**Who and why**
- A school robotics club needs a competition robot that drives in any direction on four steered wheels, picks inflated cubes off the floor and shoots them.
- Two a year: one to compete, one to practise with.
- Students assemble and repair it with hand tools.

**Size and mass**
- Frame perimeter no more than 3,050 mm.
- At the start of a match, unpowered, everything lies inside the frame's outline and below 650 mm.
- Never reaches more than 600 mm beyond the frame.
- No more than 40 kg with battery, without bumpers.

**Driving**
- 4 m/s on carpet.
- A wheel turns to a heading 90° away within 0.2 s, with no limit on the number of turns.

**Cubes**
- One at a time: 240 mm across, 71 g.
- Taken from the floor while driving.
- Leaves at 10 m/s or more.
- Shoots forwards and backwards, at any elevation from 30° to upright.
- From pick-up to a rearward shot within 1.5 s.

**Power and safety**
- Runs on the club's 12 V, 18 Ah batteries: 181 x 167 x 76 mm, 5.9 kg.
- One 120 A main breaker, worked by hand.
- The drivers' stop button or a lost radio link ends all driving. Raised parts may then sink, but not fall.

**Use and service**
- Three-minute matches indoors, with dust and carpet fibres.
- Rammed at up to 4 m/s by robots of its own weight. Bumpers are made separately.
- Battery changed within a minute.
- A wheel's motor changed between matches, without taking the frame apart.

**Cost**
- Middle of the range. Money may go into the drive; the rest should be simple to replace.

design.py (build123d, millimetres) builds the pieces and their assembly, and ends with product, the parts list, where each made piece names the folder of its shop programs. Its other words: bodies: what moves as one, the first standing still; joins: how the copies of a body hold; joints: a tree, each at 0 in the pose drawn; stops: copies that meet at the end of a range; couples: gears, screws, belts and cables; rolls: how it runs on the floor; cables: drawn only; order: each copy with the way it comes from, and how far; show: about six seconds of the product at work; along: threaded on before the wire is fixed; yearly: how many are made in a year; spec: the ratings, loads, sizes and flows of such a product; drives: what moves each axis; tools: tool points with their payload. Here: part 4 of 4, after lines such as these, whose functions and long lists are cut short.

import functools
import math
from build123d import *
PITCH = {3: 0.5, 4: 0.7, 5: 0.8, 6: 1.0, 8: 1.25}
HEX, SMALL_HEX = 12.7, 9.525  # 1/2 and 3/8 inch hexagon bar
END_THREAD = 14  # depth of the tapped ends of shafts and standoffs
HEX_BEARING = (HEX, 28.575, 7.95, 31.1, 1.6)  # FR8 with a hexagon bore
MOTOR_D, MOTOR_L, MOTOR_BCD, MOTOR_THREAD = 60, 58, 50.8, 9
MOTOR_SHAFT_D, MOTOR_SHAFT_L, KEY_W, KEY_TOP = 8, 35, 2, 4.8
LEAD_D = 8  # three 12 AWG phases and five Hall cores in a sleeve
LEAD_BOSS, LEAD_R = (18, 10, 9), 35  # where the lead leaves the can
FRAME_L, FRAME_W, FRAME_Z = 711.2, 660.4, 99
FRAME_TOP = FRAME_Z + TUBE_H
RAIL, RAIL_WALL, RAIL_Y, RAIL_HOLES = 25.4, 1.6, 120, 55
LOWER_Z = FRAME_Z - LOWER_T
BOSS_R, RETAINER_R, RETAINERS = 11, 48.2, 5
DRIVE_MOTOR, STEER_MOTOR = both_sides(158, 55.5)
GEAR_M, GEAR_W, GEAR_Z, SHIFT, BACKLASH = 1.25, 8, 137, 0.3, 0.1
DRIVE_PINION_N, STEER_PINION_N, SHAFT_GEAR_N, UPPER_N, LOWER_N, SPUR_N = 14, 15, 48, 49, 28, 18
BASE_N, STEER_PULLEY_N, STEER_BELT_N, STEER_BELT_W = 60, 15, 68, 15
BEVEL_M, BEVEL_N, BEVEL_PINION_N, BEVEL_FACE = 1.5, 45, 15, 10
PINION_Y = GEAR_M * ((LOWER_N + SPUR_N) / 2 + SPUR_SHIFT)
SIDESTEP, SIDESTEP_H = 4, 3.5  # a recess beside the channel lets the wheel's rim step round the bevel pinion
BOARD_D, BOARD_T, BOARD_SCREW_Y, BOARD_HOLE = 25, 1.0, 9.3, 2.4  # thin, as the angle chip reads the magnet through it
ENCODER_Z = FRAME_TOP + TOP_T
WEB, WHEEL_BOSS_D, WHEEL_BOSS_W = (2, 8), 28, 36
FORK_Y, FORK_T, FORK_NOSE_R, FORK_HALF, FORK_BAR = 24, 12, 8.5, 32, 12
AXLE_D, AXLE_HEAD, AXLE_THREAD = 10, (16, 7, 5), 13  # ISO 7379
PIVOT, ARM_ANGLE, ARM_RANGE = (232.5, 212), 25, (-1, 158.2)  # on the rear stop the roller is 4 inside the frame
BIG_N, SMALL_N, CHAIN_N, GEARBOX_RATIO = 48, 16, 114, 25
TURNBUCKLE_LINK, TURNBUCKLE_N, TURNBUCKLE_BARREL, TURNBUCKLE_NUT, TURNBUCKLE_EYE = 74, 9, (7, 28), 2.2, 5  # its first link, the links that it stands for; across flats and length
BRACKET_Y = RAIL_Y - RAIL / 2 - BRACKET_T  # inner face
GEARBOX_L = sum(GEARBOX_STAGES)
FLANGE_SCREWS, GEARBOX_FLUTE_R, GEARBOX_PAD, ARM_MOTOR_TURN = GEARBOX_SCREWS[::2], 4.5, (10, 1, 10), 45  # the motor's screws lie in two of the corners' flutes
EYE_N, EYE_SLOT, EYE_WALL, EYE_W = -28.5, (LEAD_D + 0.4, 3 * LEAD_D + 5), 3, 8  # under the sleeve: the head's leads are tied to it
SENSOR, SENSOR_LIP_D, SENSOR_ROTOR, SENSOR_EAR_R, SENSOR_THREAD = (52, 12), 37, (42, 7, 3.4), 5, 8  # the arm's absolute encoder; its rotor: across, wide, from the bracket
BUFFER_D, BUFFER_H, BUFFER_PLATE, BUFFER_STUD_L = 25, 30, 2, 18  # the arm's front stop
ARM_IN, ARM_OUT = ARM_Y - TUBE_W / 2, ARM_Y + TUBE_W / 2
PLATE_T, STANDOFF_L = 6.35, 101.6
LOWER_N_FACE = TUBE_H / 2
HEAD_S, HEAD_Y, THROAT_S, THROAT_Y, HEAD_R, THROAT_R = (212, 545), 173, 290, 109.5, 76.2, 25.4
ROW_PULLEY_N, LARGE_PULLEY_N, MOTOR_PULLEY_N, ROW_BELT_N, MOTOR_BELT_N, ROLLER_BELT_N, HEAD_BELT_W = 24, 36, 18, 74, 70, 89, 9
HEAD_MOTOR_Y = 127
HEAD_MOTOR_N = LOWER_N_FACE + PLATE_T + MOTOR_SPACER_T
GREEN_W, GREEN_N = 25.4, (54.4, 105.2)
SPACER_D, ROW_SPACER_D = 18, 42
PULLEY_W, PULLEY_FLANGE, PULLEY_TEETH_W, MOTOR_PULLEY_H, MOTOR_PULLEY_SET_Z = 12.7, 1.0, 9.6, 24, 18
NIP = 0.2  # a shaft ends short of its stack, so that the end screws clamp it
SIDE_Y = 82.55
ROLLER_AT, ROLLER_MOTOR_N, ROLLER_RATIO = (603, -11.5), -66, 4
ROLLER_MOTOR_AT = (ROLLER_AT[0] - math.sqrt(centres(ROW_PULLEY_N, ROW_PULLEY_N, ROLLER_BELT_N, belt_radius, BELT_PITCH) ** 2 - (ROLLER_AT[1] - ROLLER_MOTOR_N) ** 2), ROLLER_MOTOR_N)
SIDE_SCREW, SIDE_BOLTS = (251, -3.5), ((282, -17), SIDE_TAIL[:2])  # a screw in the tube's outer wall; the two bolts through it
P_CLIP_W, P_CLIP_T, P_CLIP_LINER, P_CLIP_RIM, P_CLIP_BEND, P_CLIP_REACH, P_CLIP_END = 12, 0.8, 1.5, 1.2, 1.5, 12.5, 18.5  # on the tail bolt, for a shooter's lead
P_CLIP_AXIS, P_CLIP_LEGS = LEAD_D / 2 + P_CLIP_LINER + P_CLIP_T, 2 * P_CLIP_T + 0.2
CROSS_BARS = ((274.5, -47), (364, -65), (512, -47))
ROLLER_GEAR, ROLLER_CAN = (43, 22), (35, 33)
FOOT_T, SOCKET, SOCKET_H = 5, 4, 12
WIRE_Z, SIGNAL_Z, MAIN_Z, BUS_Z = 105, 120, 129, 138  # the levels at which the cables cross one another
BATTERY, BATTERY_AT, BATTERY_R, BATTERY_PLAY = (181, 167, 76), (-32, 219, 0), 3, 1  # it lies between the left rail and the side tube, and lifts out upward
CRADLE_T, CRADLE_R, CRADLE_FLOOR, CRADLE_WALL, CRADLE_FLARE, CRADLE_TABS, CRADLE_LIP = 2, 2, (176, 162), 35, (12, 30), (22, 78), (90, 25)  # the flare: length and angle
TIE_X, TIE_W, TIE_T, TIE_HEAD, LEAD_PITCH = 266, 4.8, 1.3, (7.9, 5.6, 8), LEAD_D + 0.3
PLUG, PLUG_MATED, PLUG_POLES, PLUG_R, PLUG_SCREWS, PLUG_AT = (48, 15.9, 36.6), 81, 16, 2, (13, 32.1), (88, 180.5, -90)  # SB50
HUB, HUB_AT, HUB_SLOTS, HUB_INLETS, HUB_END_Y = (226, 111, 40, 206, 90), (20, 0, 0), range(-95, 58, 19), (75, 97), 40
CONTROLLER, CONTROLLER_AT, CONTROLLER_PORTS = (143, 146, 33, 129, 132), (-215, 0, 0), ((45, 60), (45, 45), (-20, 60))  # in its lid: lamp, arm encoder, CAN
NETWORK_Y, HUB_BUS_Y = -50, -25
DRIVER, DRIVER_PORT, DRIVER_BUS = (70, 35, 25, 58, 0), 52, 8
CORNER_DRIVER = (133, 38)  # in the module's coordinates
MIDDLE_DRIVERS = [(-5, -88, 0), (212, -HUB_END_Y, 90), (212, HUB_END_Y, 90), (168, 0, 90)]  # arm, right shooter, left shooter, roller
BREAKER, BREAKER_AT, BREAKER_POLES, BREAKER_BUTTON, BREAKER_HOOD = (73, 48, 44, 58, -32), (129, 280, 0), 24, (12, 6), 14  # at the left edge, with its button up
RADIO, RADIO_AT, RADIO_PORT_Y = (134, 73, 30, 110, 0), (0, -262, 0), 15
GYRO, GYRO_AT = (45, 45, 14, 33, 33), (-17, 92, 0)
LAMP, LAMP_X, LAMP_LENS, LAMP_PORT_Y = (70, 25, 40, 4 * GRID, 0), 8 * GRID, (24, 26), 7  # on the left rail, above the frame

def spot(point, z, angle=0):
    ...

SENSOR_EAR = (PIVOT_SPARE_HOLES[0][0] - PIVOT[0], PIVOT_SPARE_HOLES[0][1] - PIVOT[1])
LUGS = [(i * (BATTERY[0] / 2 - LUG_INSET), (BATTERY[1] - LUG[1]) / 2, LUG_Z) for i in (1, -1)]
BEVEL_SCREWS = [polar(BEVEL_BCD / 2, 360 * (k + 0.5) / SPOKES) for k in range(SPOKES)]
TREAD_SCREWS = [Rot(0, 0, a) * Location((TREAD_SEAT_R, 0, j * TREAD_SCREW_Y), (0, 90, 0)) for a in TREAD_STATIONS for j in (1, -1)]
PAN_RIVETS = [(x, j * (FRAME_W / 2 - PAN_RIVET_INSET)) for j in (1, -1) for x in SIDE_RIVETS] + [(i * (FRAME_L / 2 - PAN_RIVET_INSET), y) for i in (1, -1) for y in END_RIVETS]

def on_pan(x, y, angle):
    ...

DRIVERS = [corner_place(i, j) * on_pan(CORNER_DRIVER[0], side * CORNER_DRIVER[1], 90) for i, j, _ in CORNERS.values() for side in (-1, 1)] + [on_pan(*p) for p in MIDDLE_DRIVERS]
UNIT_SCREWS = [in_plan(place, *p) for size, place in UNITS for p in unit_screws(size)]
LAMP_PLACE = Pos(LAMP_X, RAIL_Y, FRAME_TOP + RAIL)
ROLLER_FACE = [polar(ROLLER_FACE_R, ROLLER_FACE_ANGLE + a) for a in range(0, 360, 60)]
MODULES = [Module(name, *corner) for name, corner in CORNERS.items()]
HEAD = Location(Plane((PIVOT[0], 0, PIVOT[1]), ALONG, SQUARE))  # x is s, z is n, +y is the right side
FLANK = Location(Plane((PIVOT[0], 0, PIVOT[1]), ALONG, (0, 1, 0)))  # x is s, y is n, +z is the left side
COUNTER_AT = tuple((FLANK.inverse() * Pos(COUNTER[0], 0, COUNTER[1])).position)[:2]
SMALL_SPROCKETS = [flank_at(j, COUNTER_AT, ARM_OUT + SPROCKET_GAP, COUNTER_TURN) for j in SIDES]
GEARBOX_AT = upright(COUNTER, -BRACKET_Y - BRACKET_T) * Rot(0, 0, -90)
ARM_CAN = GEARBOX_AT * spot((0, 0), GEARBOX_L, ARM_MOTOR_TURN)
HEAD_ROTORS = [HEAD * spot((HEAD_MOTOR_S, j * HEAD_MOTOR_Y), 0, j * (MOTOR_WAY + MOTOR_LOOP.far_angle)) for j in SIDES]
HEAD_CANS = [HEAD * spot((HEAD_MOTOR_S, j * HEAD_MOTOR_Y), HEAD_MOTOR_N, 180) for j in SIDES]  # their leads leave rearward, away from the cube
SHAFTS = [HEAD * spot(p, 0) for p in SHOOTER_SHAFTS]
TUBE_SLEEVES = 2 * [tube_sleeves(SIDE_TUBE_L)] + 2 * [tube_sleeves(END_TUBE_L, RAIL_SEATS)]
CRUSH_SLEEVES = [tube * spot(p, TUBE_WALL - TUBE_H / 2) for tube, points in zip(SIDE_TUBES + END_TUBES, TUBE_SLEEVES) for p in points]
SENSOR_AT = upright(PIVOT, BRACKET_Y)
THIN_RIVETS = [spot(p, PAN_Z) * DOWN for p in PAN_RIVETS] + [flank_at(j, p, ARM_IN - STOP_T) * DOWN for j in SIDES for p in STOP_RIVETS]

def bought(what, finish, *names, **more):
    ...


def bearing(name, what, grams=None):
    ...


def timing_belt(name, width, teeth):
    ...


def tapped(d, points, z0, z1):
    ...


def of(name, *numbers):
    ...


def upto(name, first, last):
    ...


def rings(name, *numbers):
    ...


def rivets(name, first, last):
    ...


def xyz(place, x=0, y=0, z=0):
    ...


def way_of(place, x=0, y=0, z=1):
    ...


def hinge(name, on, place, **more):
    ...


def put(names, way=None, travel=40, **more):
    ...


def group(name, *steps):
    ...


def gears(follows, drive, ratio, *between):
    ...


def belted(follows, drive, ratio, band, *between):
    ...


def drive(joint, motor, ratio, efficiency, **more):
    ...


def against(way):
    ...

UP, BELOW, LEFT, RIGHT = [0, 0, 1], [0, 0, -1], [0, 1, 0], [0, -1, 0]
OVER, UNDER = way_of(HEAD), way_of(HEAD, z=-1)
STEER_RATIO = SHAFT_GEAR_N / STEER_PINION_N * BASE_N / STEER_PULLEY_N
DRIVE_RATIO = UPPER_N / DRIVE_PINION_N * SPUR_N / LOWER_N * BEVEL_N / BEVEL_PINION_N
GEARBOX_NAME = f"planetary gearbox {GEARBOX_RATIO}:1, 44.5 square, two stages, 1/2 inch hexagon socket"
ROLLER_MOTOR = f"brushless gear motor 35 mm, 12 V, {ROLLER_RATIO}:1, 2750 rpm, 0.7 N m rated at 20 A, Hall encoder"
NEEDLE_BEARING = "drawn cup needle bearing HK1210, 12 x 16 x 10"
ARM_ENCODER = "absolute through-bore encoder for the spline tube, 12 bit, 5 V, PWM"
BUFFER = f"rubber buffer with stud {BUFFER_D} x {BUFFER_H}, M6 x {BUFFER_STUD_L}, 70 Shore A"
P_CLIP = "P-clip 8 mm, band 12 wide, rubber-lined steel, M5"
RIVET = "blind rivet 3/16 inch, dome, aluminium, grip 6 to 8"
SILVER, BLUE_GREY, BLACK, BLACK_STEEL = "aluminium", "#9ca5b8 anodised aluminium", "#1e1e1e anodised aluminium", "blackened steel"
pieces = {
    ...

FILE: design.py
    **bought(GEARBOX_NAME, "steel", "Gearbox output", material="steel", grams=45),
    **bought(GEARBOX_NAME, "steel", "Gearbox input", material="steel", grams=65),
    **bought(ROLLER_MOTOR, "#333333 paint", "Roller motor case", material="aluminium", grams=210, threads=tapped(3, ROLLER_FACE[::2], 0, 6.5)),
    **bought(ROLLER_MOTOR, "steel", "Roller motor output", material="steel", grams=40, threads=tapped(6, [(0, 0)], NIP - PULLEY_W - HEX_BEARING[2], NIP - PULLEY_W - HEX_BEARING[2] + END_THREAD)),
    **bearing("Main bearing", "thin section bearing 76.2 x 88.9 x 6.35, four-point, 5.6 kN", 60),
    **bearing("Column bearing", "BEARING 6802"),
    **bearing("Shaft bearing", "BEARING 686"),
    **bearing("Pinion bearing", "deep groove ball bearing 628-2Z 8 x 24 x 8, C 3.9 kN, C0 1.66 kN", 17),
    **bought(NEEDLE_BEARING, "bright steel", "Needle bearing cup", material="case-hardened sheet steel", grams=2.53),
    **bought(NEEDLE_BEARING, "bright steel", "Needle bearing cage", material="bearing steel 100Cr6 needles in a steel cage", grams=2.07),
    **bought("needle bearing inner ring IR 8 x 12 x 12.5, hardened and ground", "ground steel", "Needle bearing race", material="bearing steel", grams=5.9),
    **bearing("Wheel bearing", "flanged ball bearing F6900ZZ 10 x 22 x 6", 11),
    **bearing("Hex bearing", "flanged ball bearing FR8ZZ, 12.7 hexagon bore, 28.575 x 7.95", 20),
    **bought("flanged sintered bush 20 x 26 x 15, flange 32 x 3", "bronze", "Pivot bush", material="sintered bronze", grams=27),
    **bought(f"bevel gear, module {BEVEL_M}, {BEVEL_N} teeth, hardened", BLACK_STEEL, "Bevel gear", material="hardened steel", grams=210, threads=tapped(4, BEVEL_SCREWS, PINION_Y - WEB[1], PINION_Y - WEB[1] - 8)),
    **bought(f"bevel pinion, module {BEVEL_M}, {BEVEL_PINION_N} teeth, 8 mm D bore, hardened", BLACK_STEEL, "Bevel pinion", material="hardened steel", grams=20),
    **bought("rough-top nitrile tread strip 38.1 wide, fabric-backed, cut and punched for a 4 inch wheel", "#27509f rubber", "Tread", material="rubber NBR", grams=48),
    **bought("compliant wheel 101.6 x 25.4, 1/2 inch hexagon bore, 35 Shore A", "#4f9a32 rubber", "Shooter wheel", material="TPU", grams=115),
    **bought("compliant wheel 57.15 x 25.4, 1/2 inch hexagon bore, 35 Shore A", "#4f9a32 rubber", "Roller wheel", material="TPU", grams=38),
    **bought(f"timing pulley HTD 5M, {STEER_PULLEY_N} teeth, 15 mm belt, 3/8 inch hexagon bore", BLACK, "Steering pulley", material="aluminium", grams=19),
    **bought(f"timing pulley HTD 5M, {MOTOR_PULLEY_N} teeth, 9 mm belt, bore 8, keyway", BLACK, "Motor pulley", material="aluminium", grams=23,
             threads=[{"male": False, "d": 4, "pitch": PITCH[4], "from": [0, SPACER_D / 2, MOTOR_PULLEY_SET_Z], "to": [0, MOTOR_SHAFT_D / 2, MOTOR_PULLEY_SET_Z]}]),
    **timing_belt("Steering belt", STEER_BELT_W, STEER_BELT_N),
    **timing_belt("Row belt", HEAD_BELT_W, ROW_BELT_N),
    **timing_belt("Motor belt", HEAD_BELT_W, MOTOR_BELT_N),
    **timing_belt("Roller belt", HEAD_BELT_W, ROLLER_BELT_N),
    **bought(f"roller chain 04CH-1 (ANSI 25H), simplex, {CHAIN_N - TURNBUCKLE_N} pitches with two master links, 1.08 kN allowable", "grey steel", "Chain", material="steel", grams=113),
    **bought("in-line turnbuckle for 25H chain, 50 to 64 between its pins, with lock nuts", "zinc steel", "Turnbuckle", material="steel", grams=13),
    **bought(ARM_ENCODER, "black plastic", "Arm encoder case", material="PA6", grams=16, threads=tapped(5, [SENSOR_EAR], 0, SENSOR_THREAD)),
    **bought(ARM_ENCODER, "black plastic", "Arm encoder rotor", material="PA6", grams=8),
    **bought(BUFFER, "zinc steel", "Buffer stud", material="zinc steel", grams=9.9, threads=[{"male": True, "d": 6, "pitch": PITCH[6], "from": [0, 0, 0], "to": [0, 0, -BUFFER_STUD_L]}]),
    **bought(BUFFER, "black rubber", "Buffer rubber", material="rubber", grams=16),
    **bought("shoulder screw 10 x 60, M8, ISO 7379, 12.9", BLACK_STEEL, "Wheel axle", material="steel", grams=51,
             threads=[{"male": True, "d": 8, "pitch": PITCH[8], "from": [0, 0, -2 * FORK_Y - FORK_T], "to": [0, 0, -2 * FORK_Y - FORK_T - AXLE_THREAD]}]),
    # Screws are listed by their standard alone, without their thread lock or nylon patch
    **bought("ISO4762 M5x60", BLACK_STEEL, "Module screw"),
    **bought("ISO4762 M5x70", BLACK_STEEL, "Head screw"),
    **bought("ISO4762 M5x35", BLACK_STEEL, "Fork screw"),
    **bought("ISO4762 M5x65", BLACK_STEEL, "Locating post screw"),
    **bought("ISO4762 M3x20", "zinc steel", "Plug screw"),
    **bought("ISO4762 M5x12", BLACK_STEEL, "Flange screw"),
    **bought("ISO4762 M4x12", BLACK_STEEL, "Bevel gear screw"),
    **bought("ISO4762 M3x8", "zinc steel", "Unit screw"),
    **bought("ISO7380 M3x12", BLACK_STEEL, "Roller motor screw"),
    **bought("ISO7380 M3x16", "zinc steel", "Encoder screw"),
    **bought("ISO7380 M4x6", BLACK_STEEL, "Tread screw"),
    **bought("ISO7380 M4x8", BLACK_STEEL, "Pinion screw with thread lock"),
    **bought("STUD M5x12", "zinc steel", "Cradle stud"),
    **bought("ISO7380 M5x8", BLACK_STEEL, "Retainer screw"),
    **bought("ISO7380 M5x12", BLACK_STEEL, "Motor screw", "Gearbox screw", "Arm encoder screw"),
    **bought("ISO7380 M5x16", "zinc steel", "Shooter motor screw"),
    **bought("ISO7380 M5x45", BLACK_STEEL, "Sprocket screw"),
    **bought("ISO7380 M5x20", "zinc steel", "Plate screw"),
    **bought("ISO7380 M5x55", "zinc steel", "Long side screw"),
    **bought("ISO4762 M5x65", "zinc steel", "Rail screw"),
    **bought("ISO7380 M6x12", BLACK_STEEL, "End screw with nylon patch"),
    **bought("ISO7380 M6x20", BLACK_STEEL, "Cross bar screw"),
    **bought("ISO7380 M6x20", "zinc steel", "Arm axle screw with thread lock"),
    **bought("ISO7380 M5x25", "zinc steel", "Short side screw"),
    **bought("ISO10642 M5x16", BLACK_STEEL, "Column screw with thread lock"),
    **bought("ISO4026 M4x5", BLACK_STEEL, "Set screw", "Pulley set screw"),
    **bought("ISO4026 M4x3", BLACK_STEEL, "Pinion set screw"),
    **bought("TAPPING 2.2x6.5", "zinc steel", "Board screw"),
    **bought("ISO7040 M5", "zinc steel", "Rail nut", "Sprocket nut", "Side nut", "Cradle nut"),
    **bought("ISO7089 M4", "zinc steel", "Pinion washer"),
    **bought("large washer ISO 7093 M6, 6.4 x 18 x 1.6", BLACK_STEEL, "End washer", "Side washer", material="steel", grams=2.8),
    **bought("large or penny washer ISO7093 M5, 15 x 1, zinc steel", "zinc steel", "Fork washer", material="mild steel", grams=1.21),
    **bought("slotted spring pin ISO 8752 2.5 x 12, heavy duty, 4.38 kN", "oiled spring steel", "Fork pin", material="spring steel", grams=0.27, flexible=True),
    **bought("DIN6799 7", BLACK_STEEL, "Pulley clip"),
    **bought("shaft circlip DIN 471 35 x 1.5, groove 33 x 1.6", BLACK_STEEL, "Spline circlip", material="spring steel", grams=4.1, flexible=True),
    **bought("disc magnet 6 x 3, N35, magnetised across its diameter", "nickel", "Magnet", material="NdFeB", grams=0.64),
    **bought(RIVET, SILVER, "Thin plate rivet", "Bracket rivet", material="aluminium AlMg3.5", grams=0.65, set=True),
    **bought(RIVET, "zinc steel", "Thin plate rivet mandrel", "Bracket rivet mandrel", material="mild steel", grams=0.76, set=True),
    **bought(P_CLIP, "zinc steel", "Lead clip band", material="zinc steel", grams=4.9),
    **bought(P_CLIP, "black rubber", "Lead clip liner", material="rubber", grams=0.9, flexible=True),
    **bought("cable tie 4.8 x 200, nylon, 220 N", "natural white nylon", "Lead tie", material="pa66", grams=1.45, flexible=True),
    **bought("sealed lead-acid battery 12 V 18 Ah", "dark grey plastic", "Battery", material="ABS", grams=5900),
    **bought("two-pole battery connector SB50, 120 A, for 6 AWG", "red plastic", "Battery plug", material="PC", grams=35),
    **bought("hook-and-loop cinch strap, webbing 38 x 1.5, 700 long", "black cloth", "Battery strap", material="nylon webbing", grams=25, flexible=True),
    **bought("main breaker switch 12 V 120 A, thermal, with hand trip and hooded terminals", "black plastic", "Main breaker", material="PA6", grams=100),
    **bought("power distribution hub 12 V, 22 fused channels, up to 40 A, CAN", "light grey plastic", "Distribution hub", material="ABS", grams=520),
    **bought("robot controller 12 V 10 W, CAN, Ethernet", "light grey plastic", "Robot controller", material="ABS", grams=330),
    **bought("Wi-Fi radio 12 V 5 W", "white plastic", "Radio", material="ABS", grams=170),
    **bought("inertial sensor 12 V 0.5 W, CAN", "light grey plastic", "Gyro", material="ABS", grams=30),
    **bought("LED signal lamp 12 V 1 W, amber", "orange plastic", "Signal lamp", material="PC", grams=50),
    **bought("brushless motor controller 12 V, 60 A lasting, 100 A peak, CAN, with regulators for its 3.3 V and 5 V sensor ports", "light grey plastic", "Motor controller", material="ABS", grams=113),
}
bodies, joints, joins, couples, drives, order = {"frame": []}, [], [], [], [], []

for k, m in enumerate(MODULES):
    def own(name, count=1, *which):
        """This module's copies of a piece of which it has count."""
        return of(name, *[k * count + n for n in which or range(1, count + 1)])

    def one(name, count=1, which=1):
        return own(name, count, which)[0]

    def pair(name, count, *which):
        return own(f"{name} outer ring", count, *which) + own(f"{name} inner ring", count, *which)

    def shaft_group(name, n, *steps):
        return group(name, put(one("Gear shaft", 2, n)), *steps, put(one("Shaft gear", 2, n), UP), put(one("Set screw", 2, n), way_of(m.shafts[n - 1], 0, 1, 0), 12))

    steer, wheel, spur_shaft, double, idler, drive_rotor, steer_shaft, steer_rotor = (
        f"{m.name} {what}" for what in ("steering", "wheel", "pinion shaft", "double gear", "idler", "drive rotor", "steering shaft", "steering rotor"))
    gear_side, plain_side = way_of(m.axle), way_of(m.axle, z=-1)
    bodies[steer] = [*own("Main bearing inner ring"), *own("Base pulley"), *own("Bearing clamp", 2), *own("Gear fork"), *own("Plain fork"), *own("Fork pin", 2), *own("Fork washer", 4),
                     *own("Fork screw", 4), *own("Wheel axle"), *own("Wheel bearing inner ring", 2), *own("Wheel spacer"), *own("Pinion bearing outer ring"), *own("Needle bearing cup"),
                     *own("Centre column"), *own("Column screw with thread lock"), *own("Magnet"), *own("Column bearing inner ring", 3), *own("Gear spacer"), *own("Column spacer")]
    bodies[wheel] = [*own("Wheel hub"), *own("Tread"), *own("Tread screw", len(TREAD_SCREWS)), *own("Bevel gear"), *own("Bevel gear screw", 6), *own("Wheel bearing outer ring", 2)]
    bodies[spur_shaft] = [*own("Pinion shaft"), *own("Pinion bearing inner ring"), *own("Needle bearing race"), *own("Needle bearing cage"), *own("Bevel pinion"), *own("Pinion washer"),
                          *own("Pinion screw with thread lock")]
    bodies[double] = [*own("Double gear"), *own("Double gear ring"), *own("Column bearing outer ring", 3, 1, 2)]
    bodies[idler] = [one("Gear shaft", 2, 1), one("Shaft gear", 2, 1), one("Set screw", 2, 1), *own("Shaft bearing inner ring", 4, 1, 2)]
    bodies[steer_shaft] = [one("Gear shaft", 2, 2), one("Shaft gear", 2, 2), one("Set screw", 2, 2), *own("Shaft bearing inner ring", 4, 3, 4), *own("Steering pulley"), *own("Pulley clip")]
    bodies[drive_rotor] = [one("Motor rotor", 2, 1), *own("Drive pinion"), one("Pinion set screw", 2, 1)]
    bodies[steer_rotor] = [one("Motor rotor", 2, 2), *own("Steering pinion"), one("Pinion set screw", 2, 2)]
    at_gears = Pos(0, 0, GEAR_Z + GEAR_W / 2)
    joints += [hinge(steer, "frame", m.turn * Pos(0, 0, LOWER_Z)), hinge(wheel, steer, m.axle), hinge(spur_shaft, steer, m.pinion * Pos(0, 0, FRAME_Z)), hinge(double, steer, m.double * at_gears),
               hinge(idler, "frame", m.shafts[0] * at_gears), hinge(drive_rotor, "frame", m.rotors[0] * at_gears),
               hinge(steer_shaft, "frame", m.shafts[1] * at_gears), hinge(steer_rotor, "frame", m.rotors[1] * at_gears)]
    couples += [gears(spur_shaft, wheel, BEVEL_N / BEVEL_PINION_N, one("Bevel pinion"), one("Bevel gear")),
                gears(double, spur_shaft, -SPUR_N / LOWER_N, one("Double gear"), one("Pinion shaft")),
                # The double gear is hinged on the steering, so the idler and the drive rotor also turn with that; these couples give only the wheel's share
                gears(idler, double, -UPPER_N / SHAFT_GEAR_N, one("Shaft gear", 2, 1), one("Double gear ring")),
                gears(drive_rotor, idler, -SHAFT_GEAR_N / DRIVE_PINION_N, one("Drive pinion"), one("Shaft gear", 2, 1)),
                belted(steer_shaft, steer, BASE_N / STEER_PULLEY_N, one("Steering belt"), one("Steering pulley"), one("Base pulley")),
                gears(steer_rotor, steer_shaft, -SHAFT_GEAR_N / STEER_PINION_N, one("Steering pinion"), one("Shaft gear", 2, 2))]
    drives += [drive(steer, 2 * k + 2, STEER_RATIO, 0.9), drive(wheel, 2 * k + 1, DRIVE_RATIO, 0.9, **{"with": steer})]
    joins += [[one("Magnet"), one("Centre column"), "glue"], *[[pin, one(holder), "press"] for pin in own("Fork pin", 2) for holder in ("Base pulley", "Gear fork")]]
    seats = {"Module lower plate": own("Main bearing outer ring") + own("Shaft bearing outer ring", 4, 1, 3), "Module top plate": own("Column bearing outer ring", 3, 3) + own("Shaft bearing outer ring", 4, 2, 4),
             "Base pulley": own("Pinion bearing outer ring") + own("Needle bearing cup"), "Double gear": own("Double gear ring") + own("Column bearing outer ring", 3, 1, 2),
             "Wheel hub": own("Wheel bearing outer ring", 2)}
    # The double gear's upper bearing is tight only once the ring is pressed on, which is why the ring goes first
    joins += [[ring, one(housing), "press"] for housing, held in seats.items() for ring in held]
    joins += [[one("Shaft bearing inner ring", 4, 2 * n - 1), one("Gear shaft", 2, n), "press"] for n in (1, 2)]
    joins += [[ring, one("Centre column"), "press"] for ring in own("Column bearing inner ring", 3, 1, 2)]
    tread_screws = [put(own("Tread screw", len(TREAD_SCREWS), n + 1, n + 2), way_of(m.wheel * TREAD_SCREWS[n]), 15) for n in range(0, len(TREAD_SCREWS), 2)]
    order += [
        group(f"{wheel} set", put(own("Wheel hub")), put(own("Tread"), in_place="wound"), *tread_screws, put(own("Bevel gear"), gear_side), put(own("Bevel gear screw", 6), plain_side),
              put(pair("Wheel bearing", 2, 1), gear_side), put(own("Wheel spacer"), plain_side), put(pair("Wheel bearing", 2, 2), plain_side)),
        group(f"{steer} set", put(own("Base pulley")), put(own("Needle bearing cup") + own("Needle bearing cage"), BELOW), put(pair("Pinion bearing", 1), UP), put(own("Fork pin", 2), BELOW),
              put(own("Centre column"), UP), put(own("Column screw with thread lock"), BELOW), put(own("Magnet"), UP)),
        group(f"{double} set", put(own("Double gear")), put(own("Double gear ring"), UP),
              put(pair("Column bearing", 3, 1), BELOW), put(own("Gear spacer"), UP), put(pair("Column bearing", 3, 2), UP)),
        shaft_group(f"{idler} set", 1),
        shaft_group(f"{steer_shaft} set", 2, put(own("Pulley clip"), way_of(m.shafts[1], -1, 0, 0), 20), put(own("Steering pulley"), UP, 70)),
        group(f"{m.name} top", put(own("Module top plate")), put(pair("Column bearing", 3, 3), BELOW), put(pair("Shaft bearing", 4, 2), BELOW), put(pair("Shaft bearing", 4, 4), BELOW),
              *[put([one("Motor case", 2, n), one("Motor rotor", 2, n)], UP, 60) for n in (1, 2)], put(own("Motor screw", 4), BELOW), put(own("Drive pinion") + own("Steering pinion"), BELOW),
              *[put(one("Pinion set screw", 2, n), way_of(place, 0, 1, 0), 12) for n, place in enumerate(m.rotors, 1)]),
        group(f"{m.name} module", put(own("Module lower plate")), put(pair("Main bearing", 1), BELOW), put(own("Retainer screw", RETAINERS), BELOW),
              put(pair("Shaft bearing", 4, 1), UP), put(pair("Shaft bearing", 4, 3), UP), put(f"@{steer} set", UP, 50), put(own("Fork washer", 4), UP, 70), put(own("Pinion shaft"), UP, 70),
              put(own("Needle bearing race"), BELOW), put(one("Bearing clamp", 2, 1), BELOW), put(own("Bevel pinion"), BELOW), put(own("Pinion washer"), BELOW),
              put(own("Pinion screw with thread lock"), BELOW), put(own("Gear fork"), BELOW, 50), put(own("Fork screw", 4, 1, 2), UP, 70),
              put(f"@{wheel} set", path=[[0, 0, -7.3], way_of(m.axle, z=0.2 - SIDESTEP), [0, 0, -70]]), put(one("Bearing clamp", 2, 2), BELOW, 90), put(own("Plain fork"), plain_side),
              put(own("Fork screw", 4, 3, 4), UP, 70), put(own("Wheel axle"), plain_side, 90),
              put(f"@{double} set", UP, 60), put(own("Column spacer"), UP), put([f"@{idler} set"], UP, 80), put([f"@{steer_shaft} set"], UP, 80), put(own("Steering belt"), in_place="wound"),
              put(own("Post", 2) + own("Locating post", 2), UP, 70), put(f"@{m.name} top", UP, 60), put(own("Module screw", 8, 1, 2) + own("Locating post screw", 2), UP, 130),
              put(own("Encoder housing"), UP, 70), put(own("Encoder board"), UP, 70), put(own("Board screw", 2), UP, 70), put(own("Encoder post", 4), UP, 70),
              put(own("Encoder cap"), UP, 70), put(own("Encoder screw", 4), UP, 70)),
    ]

bodies["arm"] = [
    "Spline tube-1", "Arm sleeve-1", "Left arm tube-1", "Right arm tube-1", "Lower head plate-1", "Upper head plate-1", "Roller motor case-1", "Roller belt-1", "Arm encoder rotor-1",
    *[copy for name, count in (("Pivot bush", 2), ("Sprocket spacer", 2), ("Large sprocket", 2), ("Sprocket screw", 4), ("Sprocket nut", 4), ("Spline circlip", 2),
                               ("Stop fork", 2), ("Lead clip band", 2), ("Lead clip liner", 2), ("Standoff", 10), ("Head screw", 6), ("Side nut", 4), ("Shooter motor screw", 4),
                               ("Plate screw", 14), ("Motor spacer", 2), ("Hex bearing outer ring", 10), ("Row belt", 2), ("Motor belt", 2), ("Side plate", 2), ("Cross bar", 3),
                               ("Cross bar screw", 6), ("Side spacer", 6), ("Side washer", 6), ("Short side screw", 2), ("Long side screw", 4), ("Roller motor screw", 3)) for copy in upto(name, 1, count)],
    *rivets("Thin plate rivet", len(PAN_RIVETS) + 1, len(THIN_RIVETS)), *of("Motor case", 10, 11), *upto("End washer", 13, 18)]
bodies["countershaft"] = ["Countershaft-1", "Gearbox output-1", "Countershaft spacer-1", "Hex bearing inner ring-11", "End washer-12", "End screw with nylon patch-12",
                          *of("Small sprocket", 1, 2), *of("Set screw", 9, 10)]
bodies["arm rotor"] = ["Motor rotor-9", "Gearbox input-1"]
bodies["roller"] = ["Roller shaft-1", "Row pulley-5", *upto("Roller wheel", 1, 9), *of("Middle roller spacer", 1, 2), *of("Bearing roller spacer", 1, 2), *upto("Short roller spacer", 1, 5),
                    *of("Hex bearing inner ring", 9, 10), *of("End washer", 9, 10), *of("End screw with nylon patch", 9, 10)]
bodies["roller motor"] = ["Roller motor output-1", "Row pulley-6", "End washer-11", "End screw with nylon patch-11"]
joints += [hinge("arm", "frame", FLANK, range=list(ARM_RANGE)), hinge("countershaft", "frame", FLANK * spot(COUNTER_AT, 0)), hinge("arm rotor", "frame", FLANK * spot(COUNTER_AT, -BRACKET_Y - GEARBOX_L)),
           hinge("roller", "arm", FLANK * spot(ROLLER_AT, 0)), hinge("roller motor", "arm", FLANK * spot(ROLLER_MOTOR_AT, SIDE_Y))]
couples += [*[belted("countershaft", "arm", BIG_N / SMALL_N, f"Chain-{k}", f"Small sprocket-{k}", f"Large sprocket-{k}") for k in (1, 2)],
            {**gears("arm rotor", "countershaft", GEARBOX_RATIO, "Gearbox input-1", "Gearbox output-1"), "unit": True},
            belted("roller motor", "roller", 1, "Roller belt-1", "Row pulley-6", "Row pulley-5")]
# At its peak the arm's motor pulls 0.98 kN on each chain. Disabled, its controller shorts the phases, and the arm sinks to a stop at 70 degrees a second at most
drives += [drive("arm", 9, GEARBOX_RATIO * BIG_N / SMALL_N, 0.85),
           {"joint": "roller", "by": ["Roller motor case-1", "Roller motor output-1"], "rated": 0.65, "peak": 1.3, "speed": 16500, "brake": False}]
stacks, pulleys = [], []
for k, side in enumerate(("right", "left"), 1):
    for n, name, shaft in ((2 * k - 1, f"{side} shooter", f"Rear shooter shaft-{k}"), (2 * k, f"{side} front shaft", f"Front shooter shaft-{k}")):
        stack = [f"Lower shooter spacer-{n}", f"Shooter wheel-{2 * n - 1}", f"Middle shooter spacer-{n}", f"Shooter wheel-{2 * n}", f"Upper shooter spacer-{n}"]
        large = of("Large pulley", k) * (n % 2)
        bodies[name] = [shaft, *stack, f"Row pulley-{n}", *large, *[copy for piece in ("Hex bearing inner ring", "End washer", "End screw with nylon patch") for copy in of(piece, n, n + 4)]]
        joints.append(hinge(name, "arm", SHAFTS[n - 1] * Pos(0, 0, GREEN_N[0])))
        stacks += [put(rings("Hex bearing", n + 4), UNDER), put(shaft, OVER, 60), *[put(copy, OVER, 130) for copy in stack]]
        pulleys += [put(copy, UNDER) for copy in (f"Row pulley-{n}", *large, f"End washer-{n + 4}", f"End screw with nylon patch-{n + 4}")]
    bodies[f"{side} shooter rotor"] = [f"Motor rotor-{9 + k}", f"Motor pulley-{k}", f"Pulley set screw-{k}"]
    joints.append(hinge(f"{side} shooter rotor", "arm", HEAD_ROTORS[k - 1] * Pos(0, 0, HEAD_MOTOR_N)))
    couples += [belted(f"{side} front shaft", f"{side} shooter", 1, f"Row belt-{k}", f"Row pulley-{2 * k}", f"Row pulley-{2 * k - 1}"),
                belted(f"{side} shooter rotor", f"{side} shooter", LARGE_PULLEY_N / MOTOR_PULLEY_N, f"Motor belt-{k}", f"Motor pulley-{k}", f"Large pulley-{k}")]
    drives.append(drive(f"{side} shooter", 9 + k, LARGE_PULLEY_N / MOTOR_PULLEY_N, 0.95))
joins += [[f"Turnbuckle-{k}", f"Chain-{k}", "linked"] for k in (1, 2)]
joins += [[f"Pivot bush-{k}", "Spline tube-1", "press"] for k in (1, 2)]
joins += [[stud, "Battery cradle-1", "press"] for stud in upto("Cradle stud", 1, 4)]
# The strap closes by hook and loop
joins += [["Battery strap-1", "Belly pan-1", "tie"], ["Battery strap-1", "Battery-1", "tie"], ["Lead tie-1", "Belly pan-1", "tie"]]
# In polycarbonate the fit only centres a bearing: its flange and the shaft's end screws keep it in
joins += [[f"Hex bearing outer ring-{n}", plate, "press"] for n, plate in enumerate(4 * ["Upper head plate-1"] + 4 * ["Lower head plate-1"] + ["Side plate-1", "Side plate-2", "Gearbox bracket-2"], 1)]

# Belts are endless: they go on with their pulleys, and are only listed as wound in place; a chain closes with its master links

# The frame: each tube goes in sideways between the plates of two modules
sleeves = iter(upto("Crush sleeve", 1, len(CRUSH_SLEEVES)))
order += [group(f"tube {k + 1}", put(tube), put([next(sleeves) for _ in TUBE_SLEEVES[k]], UP, 60)) for k, tube in enumerate([*of("Side tube", 1, 2), "End tube-1", "Front tube-1"])]
order += [put("@rear right module"), put("@tube 1", RIGHT), put("@front right module", LEFT, 60), put("@tube 4", [1, 0, 0]), put("@front left module", [-1, 0, 0], 60), put("@tube 2", LEFT),
          put("@rear left module", RIGHT, 60), put("@tube 3", [-1, 0, 0]), put([f"Module screw-{8 * k + n}" for k in range(4) for n in range(3, 9)], UP, 130),
          put("Belly pan-1", BELOW, 120), put(rivets("Thin plate rivet", 1, len(PAN_RIVETS)), BELOW), *[put([f"Buffer stud-{k}", f"Buffer rubber-{k}"], UP) for k in (1, 2)]]

# The electrics go on the pan while it lies open
order += [group("cradle", put("Battery cradle-1"), put(upto("Cradle stud", 1, 4), UP)), put("@cradle", UP, 120), put(upto("Cradle nut", 1, 4), BELOW, 110),
          put(["Distribution hub-1", "Robot controller-1", "Main breaker-1", "Radio-1", "Gyro-1", *upto("Motor controller", 1, len(DRIVERS))], UP, 120),
          put(upto("Unit screw", 1, len(UNIT_SCREWS)), UP, 120), put("Battery plug-1", UP, 120), put(of("Plug screw", 1, 2), UP, 120)]

# The rails with their brackets, and the arm's drive
lamp = [put("Signal lamp-1", UP), put(rivets("Bracket rivet", 17, 18), UP)]
order += [
    group("gear motor", put(["Gearbox housing-1", "Gearbox output-1", "Gearbox input-1"]), put(["Motor case-9", "Motor rotor-9"], RIGHT, 50),
          *[put(f"Flange screw-{k}", path=[[0, 14, 0], way_of(GEARBOX_AT, *p, 0)]) for k, p in enumerate(FLANGE_SCREWS, 1)]),
    *[group(f"rail {k}", put(f"Rail-{k}"), put([f"Pivot bracket-{k}", f"Gearbox bracket-{k}"], inward), put(rivets("Bracket rivet", 8 * k - 7, 8 * k), inward), *more)
      for k, inward, more in ((1, LEFT, [put("@gear motor", RIGHT), put(upto("Gearbox screw", 1, 4), LEFT)]), (2, RIGHT, [put(rings("Hex bearing", 11), RIGHT), *lamp]))],
    group("countershaft set", put("Countershaft-1"), put("Small sprocket-1", LEFT, 70), put("Small sprocket-2", RIGHT, 70), put("Countershaft spacer-1", LEFT),
          *[put(f"Set screw-{9 + k}", way_of(place, 0, 1, 0), 12) for k, place in enumerate(SMALL_SPROCKETS)]),
    put("@rail 1", UP, 100), put("@countershaft set", LEFT, 30), put("@rail 2", path=[[0, 8, 0], [0, 0, 100]]),
    put(upto("Rail screw", 1, 4), BELOW, 80), *[put(of("Rail nut", k, k + 2), path=[[0, 0, 10], [i * 40, 0, 0]]) for k, i in ((1, -1), (2, 1))],
    put("End washer-12", LEFT), put("End screw with nylon patch-12", LEFT),
]

# The arm with its head and roller
order += [
    *[group(f"{side} tube", put(f"{side.title()} arm tube-1"), put(f"Stop fork-{k}", inward),
            put(rivets("Thin plate rivet", len(PAN_RIVETS) + 6 * k - 5, len(PAN_RIVETS) + 6 * k), inward), put(f"Sprocket spacer-{k}", against(inward)), put(f"Large sprocket-{k}", against(inward)),
            put(of("Sprocket screw", 2 * k - 1, 2 * k), against(inward), 50), put(of("Sprocket nut", 2 * k - 1, 2 * k), inward))
      for k, side, inward in ((1, "left", RIGHT), (2, "right", LEFT))],
    group("roller set", put("Roller shaft-1"), put("Roller wheel-1", LEFT, 230),
          *[put(copy, way, 220) for k, way in ((1, LEFT), (2, RIGHT)) for copy in (f"Middle roller spacer-{k}", f"Roller wheel-{4 * k - 2}", f"Bearing roller spacer-{k}")],
          put("Side plate-1", LEFT, 140), put(rings("Hex bearing", 9), LEFT, 140), put(["Roller motor case-1", "Roller motor output-1"], RIGHT), put(upto("Roller motor screw", 1, 3), LEFT),
          put(of("Cross bar", 2, 3), RIGHT), put("Side plate-2", RIGHT, 140), put(rings("Hex bearing", 10), RIGHT, 140),
          *[put(of(name, first + 3 * k + 1, first + 3 * k + 2), way) for k, way in enumerate((LEFT, RIGHT)) for name, first in (("End washer", 13), ("Cross bar screw", 1))],
          put(of("Row pulley", 5, 6), LEFT, 140), put("Roller belt-1", in_place="wound"),
          *[put(copy, LEFT, 140) for copy in ("Roller wheel-3", "Short roller spacer-1", "Roller wheel-4", "Short roller spacer-2", "Roller wheel-5")],
          *[put(copy, RIGHT, 140) for n in range(3) for copy in (f"Short roller spacer-{3 + n}", f"Roller wheel-{7 + n}")],
          put(of("End washer", 9, 11), LEFT), put(of("End screw with nylon patch", 9, 11), LEFT), put("End washer-10", RIGHT), put("End screw with nylon patch-10", RIGHT)),
    group("arm set", put("Spline tube-1"), put("Arm sleeve-1", LEFT, 160),
          *[step for k, side, way in ((1, "left", LEFT), (2, "right", RIGHT)) for step in (put(f"@{side} tube", way, 70), put(f"Spline circlip-{k}", way))],
          put(["Arm encoder case-1", "Arm encoder rotor-1"], LEFT), put("Pivot bush-1", LEFT), put("Pivot bush-2", RIGHT),
          put("Arm axle-1", LEFT, 220), put("@roller set", UNDER, 90), put(upto("Side spacer", 1, 6), OVER, 60),
          *[step for k, way in ((1, LEFT), (2, RIGHT)) for step in (
              put(upto("Side washer", 3 * k - 2, 3 * k), way), put([f"Short side screw-{k}", *of("Long side screw", 2 * k - 1, 2 * k)], way, 70),
              put([f"Lead clip band-{k}", f"Lead clip liner-{k}"], against(way), 15), put(of("Side nut", 2 * k - 1, 2 * k), against(way), 15))],
          put("Lower head plate-1", OVER), put(upto("Standoff", 1, 10), OVER), put(upto("Head screw", 1, 6), UNDER, 80),
          put("Cross bar-1", path=[way_of(HEAD, 25, 0, 0), way_of(HEAD, z=-120)]),
          *[put(of(name, first + 3 * k), way) for k, way in enumerate((LEFT, RIGHT)) for name, first in (("End washer", 13), ("Cross bar screw", 1))], put(of("Motor spacer", 1, 2), OVER),
          *[put([f"Motor case-{n}", f"Motor rotor-{n}"], OVER, 110) for n in (10, 11)], put(upto("Plate screw", 11, 14) + upto("Shooter motor screw", 1, 4), UNDER), *stacks,
          put("Upper head plate-1", OVER), put(upto("Plate screw", 1, 10), OVER), *[put(rings("Hex bearing", n), OVER) for n in range(1, 5)],
          put(upto("End washer", 1, 4), OVER), put(upto("End screw with nylon patch", 1, 4), OVER), *pulleys, put(of("Motor pulley", 1, 2), UNDER),
          *[put(f"Pulley set screw-{k}", way_of(place, 0, 1, 0), 12) for k, place in enumerate(HEAD_ROTORS, 1)], put(of("Row belt", 1, 2) + of("Motor belt", 1, 2), in_place="wound")),
    put("@arm set", OVER, 150), put(["Arm axle screw with thread lock-1", "Arm encoder screw-1"], LEFT), put("Arm axle screw with thread lock-2", RIGHT),
    put(of("Turnbuckle", 1, 2), [-1, 0, 0], 60), put(of("Chain", 1, 2), in_place="wound"), put("Lead tie-1", in_place="tied"),
    put("Battery-1", path=[[0, 0, 80], [0, 250, 0]]), put("Battery strap-1", in_place="tied"), put("Battery plug-2", path=[[0, 20, 0], [0, 0, 120]]),
]


def cable(d, finish, *corners):
    """A cable from end to end by way of its corners, which it rounds at three diameters and a little more. A corner is a point on the frame, or (body, point);
    at a "free" one it hangs loose."""
    owners, points = zip(*[(c[0], Vector(*c[1])) if isinstance(c[0], str) else ("frame", Vector(*c)) for c in corners])
    ways = [(b - a).normalized() for a, b in zip(points, points[1:])]
    through = [(owners[0], points[0], ways[0])]
    for owner, point, before, after in zip(owners[1:], points[1:], ways, ways[1:]):
        reach = 3.2 * d * math.tan(math.radians(before.get_angle(after)) / 2)
        if owner != "free":
            through += [(owner, point - before * reach, before), (owner, point + after * reach, after)] if reach > 0.5 else [(owner, point, after)]
    through.append((owners[-1], points[-1], ways[-1]))
    return {"d": d, "finish": finish, "through": [[owner, [round(v, 2) for v in point], [round(v, 4) for v in way]] for owner, point, way in through]}


def outlet(j, x, out=-SOCKET, z=WIRE_Z):
    """In the hub's left (1) or right (-1) side, x along the hub."""
    return HUB_AT[0] + x, j * (HUB[1] / 2 + out), z


def end_port(size, at, i, y, z=WIRE_Z):
    """In the front (1) or rear (-1) end of a case that stands square."""
    return at[0] + i * (size[0] / 2 - SOCKET), at[1] + y, z


def bus(place, x, y=0, height=DRIVER[2], z=BUS_Z):
    """Out of a socket in a lid, and up to the level z."""
    return [xyz(place, x, y, height - SOCKET), xyz(place, x, y, z - FRAME_Z)]


def on_arm(s, n, y):
    return "arm", xyz(FLANK, s, n, y)


def round_the_pivot(j):
    """The left (1), middle (0) or right (-1) one of the head's leads: through the sleeve's eye, and in a service loop to the tie on the pan.
    The loop leaves the arm where it is about equally far from that tie at both ends of the range."""
    y, z = j * LEAD_PITCH, FRAME_Z + LEAD_PITCH / 2
    return [*[on_arm(s, n, y) for s, n in ROUND_THE_SLEEVE], ("free", (LOOP_TOP[0], y, LOOP_TOP[1])), (LOOP_FOOT_X, y, z), (TIE_X - 2 * LEAD_D, y, z)]


# Supply rails and what they feed
#   12 V battery, 18 Ah -> its plug -> 120 A main breaker (the hand isolator) -> distribution hub, and back: 6 AWG, red and black, with sleeved lugs
#   hub -> 12 motor controllers: 40 A branches, each a thin-wall 12 AWG pair in one sleeve; 80 A for seconds
#   each motor controller -> its motor: three thin-wall 12 AWG phases and the Hall encoder's five cores in one sleeve, plugged in at the controller
#   hub -> robot controller (10 A), radio and gyro (2 A): 18 AWG pairs; robot controller -> signal lamp (12 V, 0.1 A) and, by Ethernet, the radio
#   robot controller's digital input -> the arm's absolute encoder: 5 V, 20 mA, return and PWM signal
#   each steering controller's data port -> its encoder board: 3.3 V, 15 mA, return and PWM signal
#   CAN, a twisted pair, runs from the robot controller through all motor controllers and the gyro, and ends in the hub's terminator.
#   The driver station's stop button, or a lost radio link, ends the heartbeat on it: every motor controller stops driving, and shorts its motor's phases.
# A pair or a bundle, with its return, is drawn as one cable, without its lugs and small plugs, and without the ties to rails and cross bars
MAIN_D, PAIR_D, NETWORK_D, THIN_D, BUS_D, CORE_D = 7.5, 6.5, 5, 3, 2.5, 0.9
ROUND_THE_SLEEVE, LOOP_TOP, LOOP_FOOT_X = ((30, EYE_N), (EYE_N, EYE_N), (EYE_N, 30)), (346, 254), 298
LANES, RISER_Y, OVER_BATTERY, U_TURN_Y = (86, 96), 250, (185, 205), 112  # the corners' supplies run beside the hub in two lanes; the battery's leads pass over it at two levels
RED, SLEEVING, GREY, YELLOW = "red plastic", "black rubber", "grey plastic", "yellow plastic"
FACE, PLUG_Z = DRIVER[1] / 2 - SOCKET, FRAME_Z + PLUG[1] / 2
PLUS, MINUS = (xyz(on_pan(*BATTERY_AT), x, y, CRADLE_T + z) for x, y, z in LUGS)
RED_X, BLACK_X = (PLUG_AT[0] + i * PLUG_POLES / 2 for i in (1, -1))
LINE, LOAD = ((BREAKER_AT[0] + i * BREAKER_POLES / 2, BREAKER_AT[1] - BREAKER[1] / 2 + BREAKER_HOOD, MAIN_Z) for i in (1, -1))
cables = [
    cable(MAIN_D, RED, PLUS, (*PLUS[:2], OVER_BATTERY[1]), (RED_X, RISER_Y, OVER_BATTERY[1]), (RED_X, RISER_Y, PLUG_Z), (RED_X, PLUG_AT[1], PLUG_Z)),
    cable(MAIN_D, SLEEVING, MINUS, (*MINUS[:2], OVER_BATTERY[1]), (BATTERY_AT[0], RISER_Y, OVER_BATTERY[0]), (BLACK_X, RISER_Y, OVER_BATTERY[0]), (BLACK_X, RISER_Y, PLUG_Z), (BLACK_X, PLUG_AT[1], PLUG_Z)),
    cable(MAIN_D, RED, (RED_X, PLUG_AT[1], PLUG_Z), (RED_X, U_TURN_Y, PLUG_Z), (LINE[0], U_TURN_Y, MAIN_Z), LINE),
    cable(MAIN_D, RED, LOAD, outlet(1, HUB_INLETS[1], z=MAIN_Z)),
    cable(MAIN_D, SLEEVING, (BLACK_X, PLUG_AT[1], PLUG_Z), (BLACK_X, RAIL_Y + 10, PLUG_Z), outlet(1, HUB_INLETS[0], 15, MAIN_Z), outlet(1, HUB_INLETS[0], z=MAIN_Z)),
]

for m in MODULES:
    for side, can in zip((-1, 1), m.cans):
        lead_y = side * (CORNER_DRIVER[1] + DRIVER_PORT / 2 - LEAD_D)
        cables.append(cable(LEAD_D, SLEEVING, xyz(can, LEAD_R, 0, 0.5), xyz(can, LEAD_R, 0, -12), *[xyz(m.fixed, x, lead_y, WIRE_Z) for x in (DRIVE_MOTOR[0] + LEAD_R, CORNER_DRIVER[0] - FACE)]))
        x, y, z = start = xyz(m.fixed, CORNER_DRIVER[0] + FACE, side * (CORNER_DRIVER[1] - DRIVER_PORT / 2 + LEAD_D), WIRE_Z)
        at_side = side != m.i * m.j  # the one that lies by the side tube takes the outer lane
        lane, slot = LANES[at_side], HUB_SLOTS[-2 - at_side if m.i > 0 else at_side]
        cables.append(cable(PAIR_D, RED, start, (m.i * (abs(x) - abs(y) + lane), m.j * lane, z), (HUB_AT[0] + slot, m.j * lane, z), outlet(m.j, slot)))
    for pin, colour in ((-1, GREY), (0, SLEEVING), (1, RED)):  # angle, return and 3.3 V; they drop well clear of the steering gear
        down = [xyz(m.fixed, x, 27 + pin, z) for x, z in ((108, ENCODER_Z + 4), (108, WIRE_Z), (CORNER_DRIVER[0] - FACE, WIRE_Z))]
        cables.append(cable(CORE_D, colour, *[xyz(m.board, x, pin, BOARD_T + 1.5) for x in (BOARD_D / 2 - 2, 38)], *down))

ARM_DRIVER, *SHOOTER_DRIVERS, ROLLER_DRIVER = MIDDLE_DRIVERS
LEAD_OUT = (MOTOR_D + LEAD_BOSS[0]) / 2, 0, (LEAD_BOSS[2] + 1) / 2
arm_bend, roller_lead = xyz(ARM_CAN * Pos(2 * LEAD_D, 0, 0), *LEAD_OUT), (ROLLER_MOTOR_AT[0] - ROLLER_CAN[0] / 2, ROLLER_MOTOR_AT[1], 40)
under_bars = [(s, n - (HEX + LEAD_D) / 2 - 2) for s, n in CROSS_BARS[1::-1]]  # the roller's lead is tied under the cross bars, out of the cube's way
cables += [
    cable(LEAD_D, SLEEVING, xyz(ARM_CAN, *LEAD_OUT), arm_bend, (*arm_bend[:2], WIRE_Z), (arm_bend[0], ARM_DRIVER[1] - FACE, WIRE_Z)),
    cable(PAIR_D, RED, outlet(-1, HUB_SLOTS[4]), (HUB_AT[0] + HUB_SLOTS[4], ARM_DRIVER[1] + FACE, WIRE_Z)),
    cable(LEAD_D, SLEEVING, on_arm(*roller_lead), on_arm(roller_lead[0] - 20, *roller_lead[1:]), on_arm(*under_bars[0], 25), on_arm(*under_bars[1], 0), *round_the_pivot(0), (ROLLER_DRIVER[0] + FACE, 0, WIRE_Z)),
    cable(PAIR_D, RED, end_port(HUB, HUB_AT, 1, 0), (ROLLER_DRIVER[0] - FACE, 0, WIRE_Z)),
]
BEHIND_HEAD, CLIP_N, CLIP_Y = HEAD_S[0] - 7, SIDE_BOLTS[1][1] - P_CLIP_REACH, ARM_IN - P_CLIP_AXIS
for j, can, (x, y, _) in zip((-1, 1), HEAD_CANS, SHOOTER_DRIVERS):
    lead_n, port_y = HEAD_MOTOR_N + LEAD_OUT[2], y - j * (DRIVER_PORT - LEAD_D - 2) / 2
    cables += [
        cable(LEAD_D, SLEEVING, ("arm", xyz(can, *LEAD_OUT)), on_arm(BEHIND_HEAD, lead_n, j * HEAD_MOTOR_Y), on_arm(BEHIND_HEAD, lead_n, j * CLIP_Y),
              *[on_arm(SIDE_BOLTS[1][0] + s, CLIP_N, j * CLIP_Y) for s in (21, -21)], *round_the_pivot(j), (x + FACE + 10, port_y, WIRE_Z), (x + FACE, port_y, WIRE_Z)),
        cable(PAIR_D, RED, end_port(HUB, HUB_AT, 1, y), (x - FACE, y, WIRE_Z)),
    ]
controller, gyro, radio_x = on_pan(*CONTROLLER_AT), on_pan(*GYRO_AT), HUB_AT[0] + HUB_SLOTS[-1]
AISLE_X, SENSOR_Y = CONTROLLER_AT[0] + CONTROLLER[0] / 2 + 25, BRACKET_Y - SENSOR[1] / 2  # between the controller and the hub
ON_RAIL, UNDER_RAIL = FRAME_TOP + RAIL + THIN_D, FRAME_TOP - THIN_D
cables += [
    cable(THIN_D, RED, end_port(HUB, HUB_AT, -1, 0), end_port(CONTROLLER, CONTROLLER_AT, 1, 0)),
    cable(THIN_D, RED, outlet(-1, HUB_SLOTS[-1]), outlet(-1, HUB_SLOTS[-1], 5), outlet(-1, HUB_SLOTS[-1], 25, SIGNAL_Z), (radio_x, RADIO_AT[1] + RADIO_PORT_Y, SIGNAL_Z),
          end_port(RADIO, RADIO_AT, 1, RADIO_PORT_Y, SIGNAL_Z)),
    cable(THIN_D, RED, outlet(1, HUB_SLOTS[3]), xyz(gyro, 0, SOCKET - GYRO[1] / 2, WIRE_Z - FRAME_Z)),
    cable(NETWORK_D, "blue plastic", end_port(CONTROLLER, CONTROLLER_AT, 1, NETWORK_Y, SIGNAL_Z), (AISLE_X, NETWORK_Y, SIGNAL_Z), (AISLE_X, RADIO_AT[1] + RADIO_PORT_Y, SIGNAL_Z),
          end_port(RADIO, RADIO_AT, -1, RADIO_PORT_Y, SIGNAL_Z)),
    cable(THIN_D, GREY, *bus(controller, *CONTROLLER_PORTS[0], CONTROLLER[2], ON_RAIL + THIN_D), (AISLE_X, RAIL_Y + LAMP_PORT_Y, ON_RAIL + THIN_D),
          xyz(LAMP_PLACE, SOCKET - LAMP[0] / 2, LAMP_PORT_Y, WIRE_Z - FRAME_Z)),
    cable(THIN_D, GREY, *bus(controller, *CONTROLLER_PORTS[1], CONTROLLER[2], UNDER_RAIL), (AISLE_X, BRACKET_Y + THIN_D, UNDER_RAIL), (PIVOT[0] - 40, BRACKET_Y + THIN_D, UNDER_RAIL),
          (PIVOT[0], SENSOR_Y, UNDER_RAIL), xyz(SENSOR_AT, 0, SOCKET - SENSOR[0] / 2, SENSOR[1] / 2)),
]
stations = [(DRIVERS[k], way, DRIVER[2]) for k, way in ((6, 1), (7, 1), (4, 1), (5, 1), (10, -1), (11, -1), (9, -1), (2, 1), (3, 1), (8, -1), (0, 1), (1, 1))]
stations.insert(2, (gyro, 1, GYRO[2]))
leaving = [bus(controller, *CONTROLLER_PORTS[2], CONTROLLER[2]), *[bus(place, way * DRIVER_BUS, 0, height) for place, way, height in stations]]
arriving = [*[bus(place, -way * DRIVER_BUS, 0, height)[::-1] for place, way, height in stations], [(AISLE_X, HUB_BUS_Y, BUS_Z), (AISLE_X + 15, HUB_BUS_Y, MAIN_Z), end_port(HUB, HUB_AT, -1, HUB_BUS_Y, MAIN_Z)]]
detours = {2: [(AISLE_X - 15, LANES[1], BUS_Z)], 3: [(ROLLER_DRIVER[0] - 15, LANES[1], BUS_Z)]}  # round the battery
cables += [cable(BUS_D, YELLOW, *start, *detours.get(k, []), *end) for k, (start, end) in enumerate(zip(leaving, arriving))]

STRAIGHT = {f"{m.name} steering": (90 - m.steer) % 180 - 90 for m in MODULES}  # by the shortest turn; a wheel drives either way
INTAKE = 152  # the roller's axis then stands just above the top of a cube
ACROSS = {name: angle + 90 for name, angle in STRAIGHT.items()}


def spun(turns):
    return {"right shooter": -360 * turns, "left shooter": 360 * turns, "roller": 360 * turns}


product = {
    "name": "Swerve drive competition robot with a pivoting cube shooter",
    "yearly": 2,
    "pieces": pieces,
    "bodies": bodies,
    "joins": joins,
    "joints": joints,
    # At the rear the forks land on the countershaft; in front the arm's tubes land on two buffers, with the head 37 above the carpet
    "stops": [{"joint": "arm", "at": ARM_RANGE[0], "between": ["Stop fork-1", "Countershaft-1"]}, {"joint": "arm", "at": ARM_RANGE[1], "between": ["Left arm tube-1", "Buffer rubber-1"]}],
    "couples": couples,
    "drives": drives,
    # The cube rests against the throat, and its middle lies 120 further out
    "tools": [{"on": "Lower head plate-1", "at": xyz(HEAD, THROAT_S, 0, LOWER_N_FACE + PLATE_T), "payload_kg": 0.071}],
    "rolls": {"along": [1, 0, 0], "wheels": [[f"{m.name} wheel", f"Tread-{k}"] for k, m in enumerate(MODULES, 1)]},
    "cables": cables,
    "order": order,
    "show": [
        {"move": STRAIGHT, "seconds": 0.8},
        {"move": {"arm": INTAKE}, "seconds": 1.3},
        {"move": {"roll": 300, **spun(2)}, "seconds": 1.2},
        {"move": {"roll": 0, "arm": 110}, "seconds": 1.1},
        {"move": spun(-2), "seconds": 0.7, "steady": True},
        {"move": {"arm": 0, **ACROSS}, "seconds": 1.1},
    ],
    # The mass is an estimate: 29 kg of robot and 6 kg of battery, without bumpers
    "spec": {"grams": 35000, "size": [FRAME_L, FRAME_W, None], "volts": 12},
}
